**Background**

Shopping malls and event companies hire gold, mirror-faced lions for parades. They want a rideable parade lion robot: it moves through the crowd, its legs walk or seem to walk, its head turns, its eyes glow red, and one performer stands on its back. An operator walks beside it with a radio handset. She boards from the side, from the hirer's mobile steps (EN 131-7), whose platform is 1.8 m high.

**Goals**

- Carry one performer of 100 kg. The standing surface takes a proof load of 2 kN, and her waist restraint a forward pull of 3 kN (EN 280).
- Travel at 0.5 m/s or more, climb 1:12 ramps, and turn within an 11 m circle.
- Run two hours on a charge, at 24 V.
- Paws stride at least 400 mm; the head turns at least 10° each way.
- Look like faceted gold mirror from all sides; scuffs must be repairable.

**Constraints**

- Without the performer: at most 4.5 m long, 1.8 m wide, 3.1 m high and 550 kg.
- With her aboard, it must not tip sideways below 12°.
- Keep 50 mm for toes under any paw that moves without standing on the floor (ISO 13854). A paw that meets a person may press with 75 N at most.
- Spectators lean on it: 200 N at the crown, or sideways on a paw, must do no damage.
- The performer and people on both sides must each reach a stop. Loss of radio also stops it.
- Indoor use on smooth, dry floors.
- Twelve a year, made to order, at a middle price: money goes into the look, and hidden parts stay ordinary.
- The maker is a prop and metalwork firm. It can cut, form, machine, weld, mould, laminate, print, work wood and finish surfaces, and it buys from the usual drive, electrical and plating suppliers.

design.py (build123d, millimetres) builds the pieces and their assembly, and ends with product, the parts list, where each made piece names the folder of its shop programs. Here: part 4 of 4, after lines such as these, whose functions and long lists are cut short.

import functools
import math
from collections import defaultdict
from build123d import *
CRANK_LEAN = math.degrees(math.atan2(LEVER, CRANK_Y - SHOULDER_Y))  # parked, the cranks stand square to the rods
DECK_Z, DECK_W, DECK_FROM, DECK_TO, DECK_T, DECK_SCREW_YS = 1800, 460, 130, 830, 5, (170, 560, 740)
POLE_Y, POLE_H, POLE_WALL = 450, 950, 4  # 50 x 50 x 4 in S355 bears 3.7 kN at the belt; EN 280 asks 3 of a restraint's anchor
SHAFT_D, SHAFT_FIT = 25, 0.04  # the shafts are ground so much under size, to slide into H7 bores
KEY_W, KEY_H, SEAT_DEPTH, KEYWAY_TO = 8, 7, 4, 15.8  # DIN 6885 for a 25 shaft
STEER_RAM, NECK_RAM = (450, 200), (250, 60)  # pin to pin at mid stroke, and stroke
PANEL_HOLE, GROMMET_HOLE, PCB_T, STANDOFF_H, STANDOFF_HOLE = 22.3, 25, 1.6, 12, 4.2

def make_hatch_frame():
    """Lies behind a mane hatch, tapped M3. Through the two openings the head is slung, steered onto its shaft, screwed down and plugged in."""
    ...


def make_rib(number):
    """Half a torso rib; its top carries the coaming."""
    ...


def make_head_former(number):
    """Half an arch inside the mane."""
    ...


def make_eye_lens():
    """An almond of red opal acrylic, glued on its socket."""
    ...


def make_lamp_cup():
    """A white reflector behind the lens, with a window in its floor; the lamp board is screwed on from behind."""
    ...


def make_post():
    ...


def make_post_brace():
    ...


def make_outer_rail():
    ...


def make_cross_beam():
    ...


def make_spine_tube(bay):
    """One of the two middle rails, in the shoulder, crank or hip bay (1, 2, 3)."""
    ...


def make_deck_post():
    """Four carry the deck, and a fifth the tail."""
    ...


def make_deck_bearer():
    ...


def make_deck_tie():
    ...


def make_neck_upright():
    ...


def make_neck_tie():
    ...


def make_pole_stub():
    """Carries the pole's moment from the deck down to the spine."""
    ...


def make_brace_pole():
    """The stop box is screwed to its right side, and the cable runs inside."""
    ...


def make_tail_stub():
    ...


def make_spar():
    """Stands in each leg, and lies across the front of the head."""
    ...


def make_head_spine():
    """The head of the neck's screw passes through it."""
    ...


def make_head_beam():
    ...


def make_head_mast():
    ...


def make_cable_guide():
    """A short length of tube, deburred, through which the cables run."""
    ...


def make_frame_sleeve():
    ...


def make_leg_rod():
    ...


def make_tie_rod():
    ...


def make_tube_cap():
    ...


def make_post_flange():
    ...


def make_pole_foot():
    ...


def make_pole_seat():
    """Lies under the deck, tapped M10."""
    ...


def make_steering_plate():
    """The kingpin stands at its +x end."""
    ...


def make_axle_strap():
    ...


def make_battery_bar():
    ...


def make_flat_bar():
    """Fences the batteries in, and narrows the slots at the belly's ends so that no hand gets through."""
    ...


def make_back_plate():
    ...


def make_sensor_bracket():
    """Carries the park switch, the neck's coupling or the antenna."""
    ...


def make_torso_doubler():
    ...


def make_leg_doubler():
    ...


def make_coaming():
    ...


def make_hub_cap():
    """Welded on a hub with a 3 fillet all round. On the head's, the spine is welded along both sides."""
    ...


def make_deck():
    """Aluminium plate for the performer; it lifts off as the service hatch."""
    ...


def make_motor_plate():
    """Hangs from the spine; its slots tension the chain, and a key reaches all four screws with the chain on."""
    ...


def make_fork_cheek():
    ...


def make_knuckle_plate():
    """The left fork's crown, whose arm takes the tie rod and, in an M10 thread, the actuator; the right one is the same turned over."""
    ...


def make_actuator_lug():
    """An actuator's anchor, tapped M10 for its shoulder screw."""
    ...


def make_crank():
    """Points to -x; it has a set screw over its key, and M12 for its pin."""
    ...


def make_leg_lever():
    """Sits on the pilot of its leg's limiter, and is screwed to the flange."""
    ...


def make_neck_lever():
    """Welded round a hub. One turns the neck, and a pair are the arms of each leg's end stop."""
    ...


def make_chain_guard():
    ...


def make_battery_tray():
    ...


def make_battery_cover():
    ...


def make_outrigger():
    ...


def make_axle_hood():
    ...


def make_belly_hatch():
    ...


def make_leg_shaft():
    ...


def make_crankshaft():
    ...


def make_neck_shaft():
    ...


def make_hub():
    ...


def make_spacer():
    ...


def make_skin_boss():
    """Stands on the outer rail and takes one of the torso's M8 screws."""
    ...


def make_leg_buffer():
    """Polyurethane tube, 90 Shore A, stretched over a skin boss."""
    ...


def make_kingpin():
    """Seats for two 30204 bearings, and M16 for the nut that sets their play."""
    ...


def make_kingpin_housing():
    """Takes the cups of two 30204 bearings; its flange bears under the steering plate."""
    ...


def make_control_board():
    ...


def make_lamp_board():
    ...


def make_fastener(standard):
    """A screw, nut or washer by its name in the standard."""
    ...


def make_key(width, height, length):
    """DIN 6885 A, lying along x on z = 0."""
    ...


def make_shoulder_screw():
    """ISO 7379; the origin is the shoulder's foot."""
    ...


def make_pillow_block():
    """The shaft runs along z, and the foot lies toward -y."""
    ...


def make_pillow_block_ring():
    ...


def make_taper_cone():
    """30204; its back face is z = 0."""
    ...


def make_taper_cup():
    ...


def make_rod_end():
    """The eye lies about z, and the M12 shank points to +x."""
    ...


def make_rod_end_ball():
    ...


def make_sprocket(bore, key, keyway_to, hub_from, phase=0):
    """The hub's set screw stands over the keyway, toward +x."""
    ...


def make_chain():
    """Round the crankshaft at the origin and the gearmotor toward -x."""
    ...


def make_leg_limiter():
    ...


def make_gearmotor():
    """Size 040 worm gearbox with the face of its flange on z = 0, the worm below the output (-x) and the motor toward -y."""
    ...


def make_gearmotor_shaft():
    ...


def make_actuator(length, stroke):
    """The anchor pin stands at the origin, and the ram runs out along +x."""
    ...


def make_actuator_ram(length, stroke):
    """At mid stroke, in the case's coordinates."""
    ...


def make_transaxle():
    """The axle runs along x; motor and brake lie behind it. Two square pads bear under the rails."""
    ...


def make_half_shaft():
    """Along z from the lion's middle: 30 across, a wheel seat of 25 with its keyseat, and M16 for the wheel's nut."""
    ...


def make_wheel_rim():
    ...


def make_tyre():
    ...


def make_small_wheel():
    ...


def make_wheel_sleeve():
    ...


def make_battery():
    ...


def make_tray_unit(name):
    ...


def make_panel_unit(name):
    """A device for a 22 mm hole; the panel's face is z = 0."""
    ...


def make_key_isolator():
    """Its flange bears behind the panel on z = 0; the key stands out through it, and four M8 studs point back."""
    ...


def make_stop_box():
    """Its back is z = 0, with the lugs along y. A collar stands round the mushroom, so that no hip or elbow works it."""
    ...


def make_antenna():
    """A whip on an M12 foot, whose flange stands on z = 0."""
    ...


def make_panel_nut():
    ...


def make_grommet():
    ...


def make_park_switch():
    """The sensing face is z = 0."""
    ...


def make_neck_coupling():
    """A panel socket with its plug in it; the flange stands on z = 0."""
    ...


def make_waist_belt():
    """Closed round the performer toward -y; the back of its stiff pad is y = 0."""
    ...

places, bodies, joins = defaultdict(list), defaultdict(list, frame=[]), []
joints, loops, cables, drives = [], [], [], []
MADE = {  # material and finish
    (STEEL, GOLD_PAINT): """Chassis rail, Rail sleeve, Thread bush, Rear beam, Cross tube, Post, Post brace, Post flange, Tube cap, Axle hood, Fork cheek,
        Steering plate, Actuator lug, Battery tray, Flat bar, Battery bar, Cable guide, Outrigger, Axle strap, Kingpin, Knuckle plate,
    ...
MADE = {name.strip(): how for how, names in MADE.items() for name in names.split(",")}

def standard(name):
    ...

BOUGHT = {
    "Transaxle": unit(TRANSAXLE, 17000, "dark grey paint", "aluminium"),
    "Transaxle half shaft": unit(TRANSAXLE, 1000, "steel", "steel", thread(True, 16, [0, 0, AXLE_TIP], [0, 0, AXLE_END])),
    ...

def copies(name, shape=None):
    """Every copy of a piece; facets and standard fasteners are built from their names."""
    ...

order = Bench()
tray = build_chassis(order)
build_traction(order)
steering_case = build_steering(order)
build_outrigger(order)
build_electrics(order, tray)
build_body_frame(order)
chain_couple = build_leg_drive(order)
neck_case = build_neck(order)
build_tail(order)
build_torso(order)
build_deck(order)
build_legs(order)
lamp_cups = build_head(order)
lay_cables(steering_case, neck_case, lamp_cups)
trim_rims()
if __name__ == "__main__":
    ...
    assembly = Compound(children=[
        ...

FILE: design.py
        *copies("Tube cap", make_tube_cap()),  # Tube cap
        *copies("Axle hood", make_axle_hood()),  # Axle hood
        *copies("Fork cheek", make_fork_cheek()),  # Fork cheek
        *copies("Post", make_post()),  # Post
        *copies("Post flange", make_post_flange()),  # Post flange
        *copies("Post brace", make_post_brace()),  # Post brace
        *copies("Flat bar", make_flat_bar()),  # Flat bar
        *copies("Cable guide", make_cable_guide()),  # Cable guide
        *copies("Steering plate", make_steering_plate()),  # Steering plate
        *copies("Actuator lug", make_actuator_lug()),  # Actuator lug
        *copies("Battery tray", make_battery_tray()),  # Battery tray
        *copies("Axle strap", make_axle_strap()),  # Axle strap
        *copies("Kingpin housing", make_kingpin_housing()),  # Kingpin housing
        *copies("Knuckle plate", make_knuckle_plate()),  # Knuckle plate
        *copies("Kingpin", make_kingpin()),  # Kingpin
        *copies("Spacer", make_spacer()),  # Spacer
        *copies("Tie rod", make_tie_rod()),  # Tie rod
        *copies("Outrigger", make_outrigger()),  # Outrigger
        *copies("Control board", make_control_board()),  # Control board
        *copies("Battery bar", make_battery_bar()),  # Battery bar
        *copies("Battery cover", make_battery_cover()),  # Battery cover
        *copies("Outer rail", make_outer_rail()),  # Outer rail
        *copies("Cross beam", make_cross_beam()),  # Cross beam
        *copies("Frame sleeve", make_frame_sleeve()),  # Frame sleeve
        *copies("Shoulder spine tube", make_spine_tube(1)),  # Shoulder spine tube
        *copies("Crank spine tube", make_spine_tube(2)),  # Crank spine tube
        *copies("Hip spine tube", make_spine_tube(3)),  # Hip spine tube
        *copies("Deck post", make_deck_post()),  # Deck post
        *copies("Deck bearer", make_deck_bearer()),  # Deck bearer
        *copies("Skin boss", make_skin_boss()),  # Skin boss
        *copies("Deck tie", make_deck_tie()),  # Deck tie
        *copies("Pole stub", make_pole_stub()),  # Pole stub
        *copies("Pole seat", make_pole_seat()),  # Pole seat
        *copies("Neck upright", make_neck_upright()),  # Neck upright
        *copies("Neck tie", make_neck_tie()),  # Neck tie
        *copies("Motor plate", make_motor_plate()),  # Motor plate
        *copies("Chain guard", make_chain_guard()),  # Chain guard
        *copies("Sensor bracket", make_sensor_bracket()),  # Sensor bracket
        *copies("Crankshaft", make_crankshaft()),  # Crankshaft
        *copies("Crank", make_crank()),  # Crank
        *copies("Leg shaft", make_leg_shaft()),  # Leg shaft
        *copies("Hub", make_hub()),  # Hub
        *copies("Leg lever", make_leg_lever()),  # Leg lever
        *copies("Leg buffer", make_leg_buffer()),  # Leg buffer
        *copies("Leg rod", make_leg_rod()),  # Leg rod
        *copies("Neck shaft", make_neck_shaft()),  # Neck shaft
        *copies("Neck lever", make_neck_lever()),  # Neck lever
        *copies("Tail stub", make_tail_stub()),  # Tail stub
        *copies("Belly hatch", make_belly_hatch()),  # Belly hatch
        *copies("Coaming", make_coaming()),  # Coaming
        *copies("Torso rib 1", make_rib(1)),  # Torso rib 1
        *copies("Torso rib 2", make_rib(2)),  # Torso rib 2
        *copies("Torso rib 3", make_rib(3)),  # Torso rib 3
        *copies("Torso doubler", make_torso_doubler()),  # Torso doubler
        *copies("Deck", make_deck()),  # Deck
        *copies("Pole foot", make_pole_foot()),  # Pole foot
        *copies("Brace pole", make_brace_pole()),  # Brace pole
        *copies("Back plate", make_back_plate()),  # Back plate
        *copies("Leg doubler", make_leg_doubler()),  # Leg doubler
        *copies("Hub cap", make_hub_cap()),  # Hub cap
        *copies("Spar", make_spar()),  # Spar
        *copies("Head spine", make_head_spine()),  # Head spine
        *copies("Head former 1", make_head_former(1)),  # Head former 1
        *copies("Head beam", make_head_beam()),  # Head beam
        *copies("Head mast", make_head_mast()),  # Head mast
        *copies("Head former 2", make_head_former(2)),  # Head former 2
        *copies("Hatch frame", make_hatch_frame()),  # Hatch frame
        *copies("Lamp cup", make_lamp_cup()),  # Lamp cup
        *copies("Lamp board", make_lamp_board()),  # Lamp board
        *copies("Eye lens", make_eye_lens()),  # Eye lens
        *copies("Transaxle", make_transaxle()),  # Transaxle
        *copies("Transaxle half shaft", make_half_shaft()),  # Transaxle half shaft
        *copies("Key 6x6x32", make_key(6, 6, 32)),  # Key 6x6x32
        *copies("Wheel rim", make_wheel_rim()),  # Wheel rim
        *copies("Tyre", make_tyre()),  # Tyre
        *copies("Small wheel", make_small_wheel()),  # Small wheel
        *copies("Small wheel sleeve", make_wheel_sleeve()),  # Small wheel sleeve
        *copies("Kingpin bearing cup", make_taper_cup()),  # Kingpin bearing cup
        *copies("Kingpin bearing cone", make_taper_cone()),  # Kingpin bearing cone
        *copies("Steering actuator", make_actuator(*STEER_RAM)),  # Steering actuator
        *copies("Steering ram", make_actuator_ram(*STEER_RAM)),  # Steering ram
        *copies("Shoulder screw", make_shoulder_screw()),  # Shoulder screw
        *copies("Rod end", make_rod_end()),  # Rod end
        *copies("Rod end ball", make_rod_end_ball()),  # Rod end ball
        *copies("Stop button", make_panel_unit("Stop button")),  # Stop button
        *copies("Panel nut", make_panel_nut()),  # Panel nut
        *copies("Standoff", make_fastener(f"STANDOFF M3x{STANDOFF_H}")),  # Standoff
        *copies("Grommet", make_grommet()),  # Grommet
        *copies("Traction controller", make_tray_unit("Traction controller")),  # Traction controller
        *copies("Contactor", make_tray_unit("Contactor")),  # Contactor
        *copies("Fuse box", make_tray_unit("Fuse box")),  # Fuse box
        *copies("Radio receiver", make_tray_unit("Radio receiver")),  # Radio receiver
        *copies("Tilt switch", make_tray_unit("Tilt switch")),  # Tilt switch
        *copies("Key isolator", make_key_isolator()),  # Key isolator
        *copies("Antenna", make_antenna()),  # Antenna
        *copies("Charge socket", make_panel_unit("Charge socket")),  # Charge socket
        *copies("Battery gauge", make_panel_unit("Battery gauge")),  # Battery gauge
        *copies("Battery", make_battery()),  # Battery
        *copies("Key 8x7x20", make_key(8, 7, 20)),  # Key 8x7x20
        *copies("Crank sprocket", make_sprocket(SHAFT_D, KEY_W, KEYWAY_TO, -3.6, -CRANK_LEAN)),  # Crank sprocket
        *copies("Pillow block", make_pillow_block()),  # Pillow block
        *copies("Pillow block ring", make_pillow_block_ring()),  # Pillow block ring
        *copies("Key 8x7x50", make_key(8, 7, 50)),  # Key 8x7x50
        *copies("Leg gearmotor", make_gearmotor()),  # Leg gearmotor
        *copies("Leg gearmotor shaft", make_gearmotor_shaft()),  # Leg gearmotor shaft
        *copies("Slip sprocket", make_sprocket(18, 6, 11.8, -18)),  # Slip sprocket
        *copies("Chain", make_chain()),  # Chain
        *copies("Leg limiter", make_leg_limiter()),  # Leg limiter
        *copies("Sensor nut", make_fastener("ISO4035 M12")),  # Sensor nut
        *copies("Park switch", make_park_switch()),  # Park switch
        *copies("Neck coupling", make_neck_coupling()),  # Neck coupling
        *copies("Neck actuator", make_actuator(*NECK_RAM)),  # Neck actuator
        *copies("Neck ram", make_actuator_ram(*NECK_RAM)),  # Neck ram
        *copies("Waist belt", make_waist_belt()),  # Waist belt
        *copies("Stop box", make_stop_box()),  # Stop box
        *copies("Button screw M6x16"),  # Button screw M6x16
        *copies("Button screw M8x20"),  # Button screw M8x20
        *copies("Cap screw M10x120"),  # Cap screw M10x120
        *copies("Cap screw M10x30"),  # Cap screw M10x30
        *copies("Cap screw M10x70"),  # Cap screw M10x70
        *copies("Cap screw M4x8"),  # Cap screw M4x8
        *copies("Hex bolt M12x60"),  # Hex bolt M12x60
        *copies("Hex bolt M12x80"),  # Hex bolt M12x80
        *copies("Jam nut M10"),  # Jam nut M10
        *copies("Jam nut M12"),  # Jam nut M12
        *copies("Lock nut M10"),  # Lock nut M10
        *copies("Lock nut M12"),  # Lock nut M12
        *copies("Lock nut M16"),  # Lock nut M16
        *copies("Pan screw M3x6"),  # Pan screw M3x6
        *copies("Set screw M6x6"),  # Set screw M6x6
        *copies("Set screw M8x10"),  # Set screw M8x10
        *copies("Tapping screw 2.9x9.5"),  # Tapping screw 2.9x9.5
        *copies("Threaded rod M10x300"),  # Threaded rod M10x300
        *copies("Washer M10"),  # Washer M10
        *copies("Washer M16"),  # Washer M16
        *copies("Face facet 1"),  # Face facet 1
        *copies("Face facet 2"),  # Face facet 2
        *copies("Face facet 3"),  # Face facet 3
        *copies("Face facet 4"),  # Face facet 4
        *copies("Face facet 5"),  # Face facet 5
        *copies("Face facet 6"),  # Face facet 6
        *copies("Face facet 7"),  # Face facet 7
        *copies("Face facet 8"),  # Face facet 8
        *copies("Face facet 9"),  # Face facet 9
        *copies("Face facet 10"),  # Face facet 10
        *copies("Face facet 11"),  # Face facet 11
        *copies("Face facet 12"),  # Face facet 12
        *copies("Face facet 13"),  # Face facet 13
        *copies("Face facet 14"),  # Face facet 14
        *copies("Face facet 15"),  # Face facet 15
        *copies("Face facet 16"),  # Face facet 16
        *copies("Face facet 17"),  # Face facet 17
        *copies("Face facet 18"),  # Face facet 18
        *copies("Face facet 19"),  # Face facet 19
        *copies("Face facet 20"),  # Face facet 20
        *copies("Face facet 21"),  # Face facet 21
        *copies("Face facet 22"),  # Face facet 22
        *copies("Face facet 23"),  # Face facet 23
        *copies("Face facet 24"),  # Face facet 24
        *copies("Face facet 25"),  # Face facet 25
        *copies("Face facet 26"),  # Face facet 26
        *copies("Face facet 27"),  # Face facet 27
        *copies("Face facet 28"),  # Face facet 28
        *copies("Face facet 29"),  # Face facet 29
        *copies("Face facet 30"),  # Face facet 30
        *copies("Face facet 31"),  # Face facet 31
        *copies("Face facet 32"),  # Face facet 32
        *copies("Face facet 33"),  # Face facet 33
        *copies("Face facet 34"),  # Face facet 34
        *copies("Face facet 35"),  # Face facet 35
        *copies("Face facet 36"),  # Face facet 36
        *copies("Face facet 37"),  # Face facet 37
        *copies("Face facet 38"),  # Face facet 38
        *copies("Face facet 39"),  # Face facet 39
        *copies("Face facet 40"),  # Face facet 40
        *copies("Face facet 41"),  # Face facet 41
        *copies("Face facet 42"),  # Face facet 42
        *copies("Face facet 43"),  # Face facet 43
        *copies("Face facet 44"),  # Face facet 44
        *copies("Face facet 45"),  # Face facet 45
        *copies("Face facet 46"),  # Face facet 46
        *copies("Face facet 47"),  # Face facet 47
        *copies("Face facet 48"),  # Face facet 48
        *copies("Face facet 49"),  # Face facet 49
        *copies("Face facet 50"),  # Face facet 50
        *copies("Face facet 51"),  # Face facet 51
        *copies("Face facet 52"),  # Face facet 52
        *copies("Face facet 53"),  # Face facet 53
        *copies("Mane facet 1"),  # Mane facet 1
        *copies("Mane facet 2"),  # Mane facet 2
        *copies("Mane facet 3"),  # Mane facet 3
        *copies("Mane facet 4"),  # Mane facet 4
        *copies("Mane facet 5"),  # Mane facet 5
        *copies("Mane facet 6"),  # Mane facet 6
        *copies("Mane facet 7"),  # Mane facet 7
        *copies("Mane facet 8"),  # Mane facet 8
        *copies("Mane facet 9"),  # Mane facet 9
        *copies("Mane facet 10"),  # Mane facet 10
        *copies("Mane facet 11"),  # Mane facet 11
        *copies("Mane facet 12"),  # Mane facet 12
        *copies("Mane facet 13"),  # Mane facet 13
        *copies("Mane facet 14"),  # Mane facet 14
        *copies("Mane facet 15"),  # Mane facet 15
        *copies("Mane facet 16"),  # Mane facet 16
        *copies("Mane facet 17"),  # Mane facet 17
        *copies("Mane facet 18"),  # Mane facet 18
        *copies("Mane facet 19"),  # Mane facet 19
        *copies("Mane facet 20"),  # Mane facet 20
        *copies("Mane facet 21"),  # Mane facet 21
        *copies("Mane facet 22"),  # Mane facet 22
        *copies("Mane facet 23"),  # Mane facet 23
        *copies("Mane facet 24"),  # Mane facet 24
        *copies("Mane facet 25"),  # Mane facet 25
        *copies("Mane facet 26"),  # Mane facet 26
        *copies("Mane facet 27"),  # Mane facet 27
        *copies("Mane facet 28"),  # Mane facet 28
        *copies("Mane facet 29"),  # Mane facet 29
        *copies("Mane facet 30"),  # Mane facet 30
        *copies("Mane facet 31"),  # Mane facet 31
        *copies("Mane facet 32"),  # Mane facet 32
        *copies("Mane facet 33"),  # Mane facet 33
        *copies("Mane facet 34"),  # Mane facet 34
        *copies("Mane facet 35"),  # Mane facet 35
        *copies("Mane facet 36"),  # Mane facet 36
        *copies("Mane facet 37"),  # Mane facet 37
        *copies("Mane facet 38"),  # Mane facet 38
        *copies("Mane facet 39"),  # Mane facet 39
        *copies("Mane facet 40"),  # Mane facet 40
        *copies("Mane facet 41"),  # Mane facet 41
        *copies("Mane facet 42"),  # Mane facet 42
        *copies("Mane facet 43"),  # Mane facet 43
        *copies("Mane facet 44"),  # Mane facet 44
        *copies("Mane facet 45"),  # Mane facet 45
        *copies("Mane facet 46"),  # Mane facet 46
        *copies("Mane facet 47"),  # Mane facet 47
        *copies("Mane facet 48"),  # Mane facet 48
        *copies("Ear facet 1"),  # Ear facet 1
        *copies("Ear facet 2"),  # Ear facet 2
        *copies("Ear facet 3"),  # Ear facet 3
        *copies("Ear facet 4"),  # Ear facet 4
        *copies("Ear facet 5"),  # Ear facet 5
        *copies("Ear facet 6"),  # Ear facet 6
        *copies("Ear facet 7"),  # Ear facet 7
        *copies("Ear facet 8"),  # Ear facet 8
        *copies("Ear facet 9"),  # Ear facet 9
        *copies("Ear facet 10"),  # Ear facet 10
        *copies("Ear facet 11"),  # Ear facet 11
        *copies("Ear facet 12"),  # Ear facet 12
        *copies("Ear facet 13"),  # Ear facet 13
        *copies("Ear facet 14"),  # Ear facet 14
        *copies("Ear facet 15"),  # Ear facet 15
        *copies("Ear facet 16"),  # Ear facet 16
        *copies("Chest facet 1"),  # Chest facet 1
        *copies("Chest facet 2"),  # Chest facet 2
        *copies("Chest facet 3"),  # Chest facet 3
        *copies("Chest facet 4"),  # Chest facet 4
        *copies("Chest facet 5"),  # Chest facet 5
        *copies("Chest facet 6"),  # Chest facet 6
        *copies("Chest facet 7"),  # Chest facet 7
        *copies("Chest facet 8"),  # Chest facet 8
        *copies("Chest facet 9"),  # Chest facet 9
        *copies("Chest facet 10"),  # Chest facet 10
        *copies("Chest facet 11"),  # Chest facet 11
        *copies("Chest facet 12"),  # Chest facet 12
        *copies("Chest facet 13"),  # Chest facet 13
        *copies("Chest facet 14"),  # Chest facet 14
        *copies("Chest facet 15"),  # Chest facet 15
        *copies("Chest facet 16"),  # Chest facet 16
        *copies("Chest facet 17"),  # Chest facet 17
        *copies("Chest facet 18"),  # Chest facet 18
        *copies("Chest facet 19"),  # Chest facet 19
        *copies("Chest facet 20"),  # Chest facet 20
        *copies("Chest facet 21"),  # Chest facet 21
        *copies("Chest facet 22"),  # Chest facet 22
        *copies("Chest facet 23"),  # Chest facet 23
        *copies("Chest facet 24"),  # Chest facet 24
        *copies("Chest facet 25"),  # Chest facet 25
        *copies("Flank facet 1"),  # Flank facet 1
        *copies("Flank facet 2"),  # Flank facet 2
        *copies("Flank facet 3"),  # Flank facet 3
        *copies("Flank facet 4"),  # Flank facet 4
        *copies("Flank facet 5"),  # Flank facet 5
        *copies("Flank facet 6"),  # Flank facet 6
        *copies("Flank facet 7"),  # Flank facet 7
        *copies("Flank facet 8"),  # Flank facet 8
        *copies("Flank facet 9"),  # Flank facet 9
        *copies("Flank facet 10"),  # Flank facet 10
        *copies("Flank facet 11"),  # Flank facet 11
        *copies("Flank facet 12"),  # Flank facet 12
        *copies("Flank facet 13"),  # Flank facet 13
        *copies("Flank facet 14"),  # Flank facet 14
        *copies("Flank facet 15"),  # Flank facet 15
        *copies("Flank facet 16"),  # Flank facet 16
        *copies("Flank facet 17"),  # Flank facet 17
        *copies("Flank facet 18"),  # Flank facet 18
        *copies("Rump facet 1"),  # Rump facet 1
        *copies("Rump facet 2"),  # Rump facet 2
        *copies("Rump facet 3"),  # Rump facet 3
        *copies("Rump facet 4"),  # Rump facet 4
        *copies("Rump facet 5"),  # Rump facet 5
        *copies("Rump facet 6"),  # Rump facet 6
        *copies("Rump facet 7"),  # Rump facet 7
        *copies("Rump facet 8"),  # Rump facet 8
        *copies("Rump facet 9"),  # Rump facet 9
        *copies("Rump facet 10"),  # Rump facet 10
        *copies("Rump facet 11"),  # Rump facet 11
        *copies("Rump facet 12"),  # Rump facet 12
        *copies("Rump facet 13"),  # Rump facet 13
        *copies("Rump facet 14"),  # Rump facet 14
        *copies("Rump facet 15"),  # Rump facet 15
        *copies("Foreleg facet 1"),  # Foreleg facet 1
        *copies("Foreleg facet 2"),  # Foreleg facet 2
        *copies("Foreleg facet 3"),  # Foreleg facet 3
        *copies("Foreleg facet 4"),  # Foreleg facet 4
        *copies("Foreleg facet 5"),  # Foreleg facet 5
        *copies("Foreleg facet 6"),  # Foreleg facet 6
        *copies("Foreleg facet 7"),  # Foreleg facet 7
        *copies("Foreleg facet 8"),  # Foreleg facet 8
        *copies("Foreleg facet 9"),  # Foreleg facet 9
        *copies("Foreleg facet 10"),  # Foreleg facet 10
        *copies("Foreleg facet 11"),  # Foreleg facet 11
        *copies("Foreleg facet 12"),  # Foreleg facet 12
        *copies("Foreleg facet 13"),  # Foreleg facet 13
        *copies("Foreleg facet 14"),  # Foreleg facet 14
        *copies("Foreleg facet 15"),  # Foreleg facet 15
        *copies("Foreleg facet 16"),  # Foreleg facet 16
        *copies("Foreleg facet 17"),  # Foreleg facet 17
        *copies("Foreleg facet 18"),  # Foreleg facet 18
        *copies("Foreleg facet 19"),  # Foreleg facet 19
        *copies("Foreleg facet 20"),  # Foreleg facet 20
        *copies("Foreleg facet 21"),  # Foreleg facet 21
        *copies("Foreleg facet 22"),  # Foreleg facet 22
        *copies("Foreleg facet 23"),  # Foreleg facet 23
        *copies("Foreleg facet 24"),  # Foreleg facet 24
        *copies("Foreleg facet 25"),  # Foreleg facet 25
        *copies("Foreleg facet 26"),  # Foreleg facet 26
        *copies("Foreleg facet 27"),  # Foreleg facet 27
        *copies("Hind leg facet 1"),  # Hind leg facet 1
        *copies("Hind leg facet 2"),  # Hind leg facet 2
        *copies("Hind leg facet 3"),  # Hind leg facet 3
        *copies("Hind leg facet 4"),  # Hind leg facet 4
        *copies("Hind leg facet 5"),  # Hind leg facet 5
        *copies("Hind leg facet 6"),  # Hind leg facet 6
        *copies("Hind leg facet 7"),  # Hind leg facet 7
        *copies("Hind leg facet 8"),  # Hind leg facet 8
        *copies("Hind leg facet 9"),  # Hind leg facet 9
        *copies("Hind leg facet 10"),  # Hind leg facet 10
        *copies("Hind leg facet 11"),  # Hind leg facet 11
        *copies("Hind leg facet 12"),  # Hind leg facet 12
        *copies("Hind leg facet 13"),  # Hind leg facet 13
        *copies("Hind leg facet 14"),  # Hind leg facet 14
        *copies("Hind leg facet 15"),  # Hind leg facet 15
        *copies("Hind leg facet 16"),  # Hind leg facet 16
        *copies("Hind leg facet 17"),  # Hind leg facet 17
        *copies("Hind leg facet 18"),  # Hind leg facet 18
        *copies("Hind leg facet 19"),  # Hind leg facet 19
        *copies("Hind leg facet 20"),  # Hind leg facet 20
        *copies("Paw facet 1"),  # Paw facet 1
        *copies("Paw facet 2"),  # Paw facet 2
        *copies("Paw facet 3"),  # Paw facet 3
        *copies("Paw facet 4"),  # Paw facet 4
        *copies("Paw facet 5"),  # Paw facet 5
        *copies("Paw facet 6"),  # Paw facet 6
        *copies("Paw facet 7"),  # Paw facet 7
        *copies("Paw facet 8"),  # Paw facet 8
        *copies("Paw facet 9"),  # Paw facet 9
        *copies("Paw facet 10"),  # Paw facet 10
        *copies("Paw facet 11"),  # Paw facet 11
        *copies("Paw facet 12"),  # Paw facet 12
        *copies("Paw facet 13"),  # Paw facet 13
        *copies("Paw facet 14"),  # Paw facet 14
        *copies("Paw facet 15"),  # Paw facet 15
        *copies("Paw facet 16"),  # Paw facet 16
        *copies("Paw facet 17"),  # Paw facet 17
        *copies("Paw facet 18"),  # Paw facet 18
        *copies("Paw facet 19"),  # Paw facet 19
        *copies("Paw facet 20"),  # Paw facet 20
        *copies("Paw facet 21"),  # Paw facet 21
        *copies("Paw facet 22"),  # Paw facet 22
        *copies("Paw facet 23"),  # Paw facet 23
        *copies("Paw facet 24"),  # Paw facet 24
        *copies("Paw facet 25"),  # Paw facet 25
        *copies("Paw facet 26"),  # Paw facet 26
        *copies("Paw facet 27"),  # Paw facet 27
        *copies("Tail facet 1"),  # Tail facet 1
        *copies("Tail facet 2"),  # Tail facet 2
        *copies("Tail facet 3"),  # Tail facet 3
        *copies("Tail facet 4"),  # Tail facet 4
        *copies("Tail facet 5"),  # Tail facet 5
        *copies("Tail facet 6"),  # Tail facet 6
        *copies("Tail facet 7"),  # Tail facet 7
        *copies("Tail facet 8"),  # Tail facet 8
        *copies("Tail facet 9"),  # Tail facet 9
        *copies("Tail facet 10"),  # Tail facet 10
        *copies("Tail facet 11"),  # Tail facet 11
    ])

    product = {
        "name": "Gold mirror parade lion",
        "yearly": 12,
        "pieces": {
            **{name: {"folder": name.lower().replace(" ", "_"), "material": material, "finish": finish} for name, (material, finish) in MADE.items()},
            **{name: {"bought": standard(name)} for name in places if standard(name)},
            **BOUGHT},
        "bodies": dict(bodies),
        "joins": joins,
        "joints": joints,
        "loops": loops,
        "couples": [chain_couple],
        "drives": drives,
        "cables": cables,
        "order": list(order),
        "rolls": {"along": [0, -1, 0], "wheels": [
            ["left wheel", "Tyre-1"], ["right wheel", "Tyre-2"], ["left rear wheel", "Small wheel-3"], ["right rear wheel", "Small wheel-4"]]},
        "tools": [{"on": "Deck-1", "at": [0, POLE_Y - 150, DECK_Z], "payload_kg": 100}],
        "carries": [{"on": ["Deck-1"], "newtons": 1000}],
        "show": [
            {"light": True, "seconds": 0.5},
            {"move": {"roll": 900, "leg drive": 360, "neck stroke": 35}, "seconds": 3, "steady": True},
            {"move": {"roll": 1500, "leg drive": 720, "neck stroke": -10, "steering stroke": -80}, "seconds": 3, "steady": True},
            {"move": {"neck stroke": 0, "steering stroke": 0}, "seconds": 1}],
        "spec": {"grams": 470000, "volts": 24, "run_hours": 2, "loads": [{"on": "Deck-1", "newtons": 2000, "way": [0, 0, -1]},
                                                                     {"on": "Back plate-1", "newtons": 3000, "way": [0, -1, 0]}]},
    }
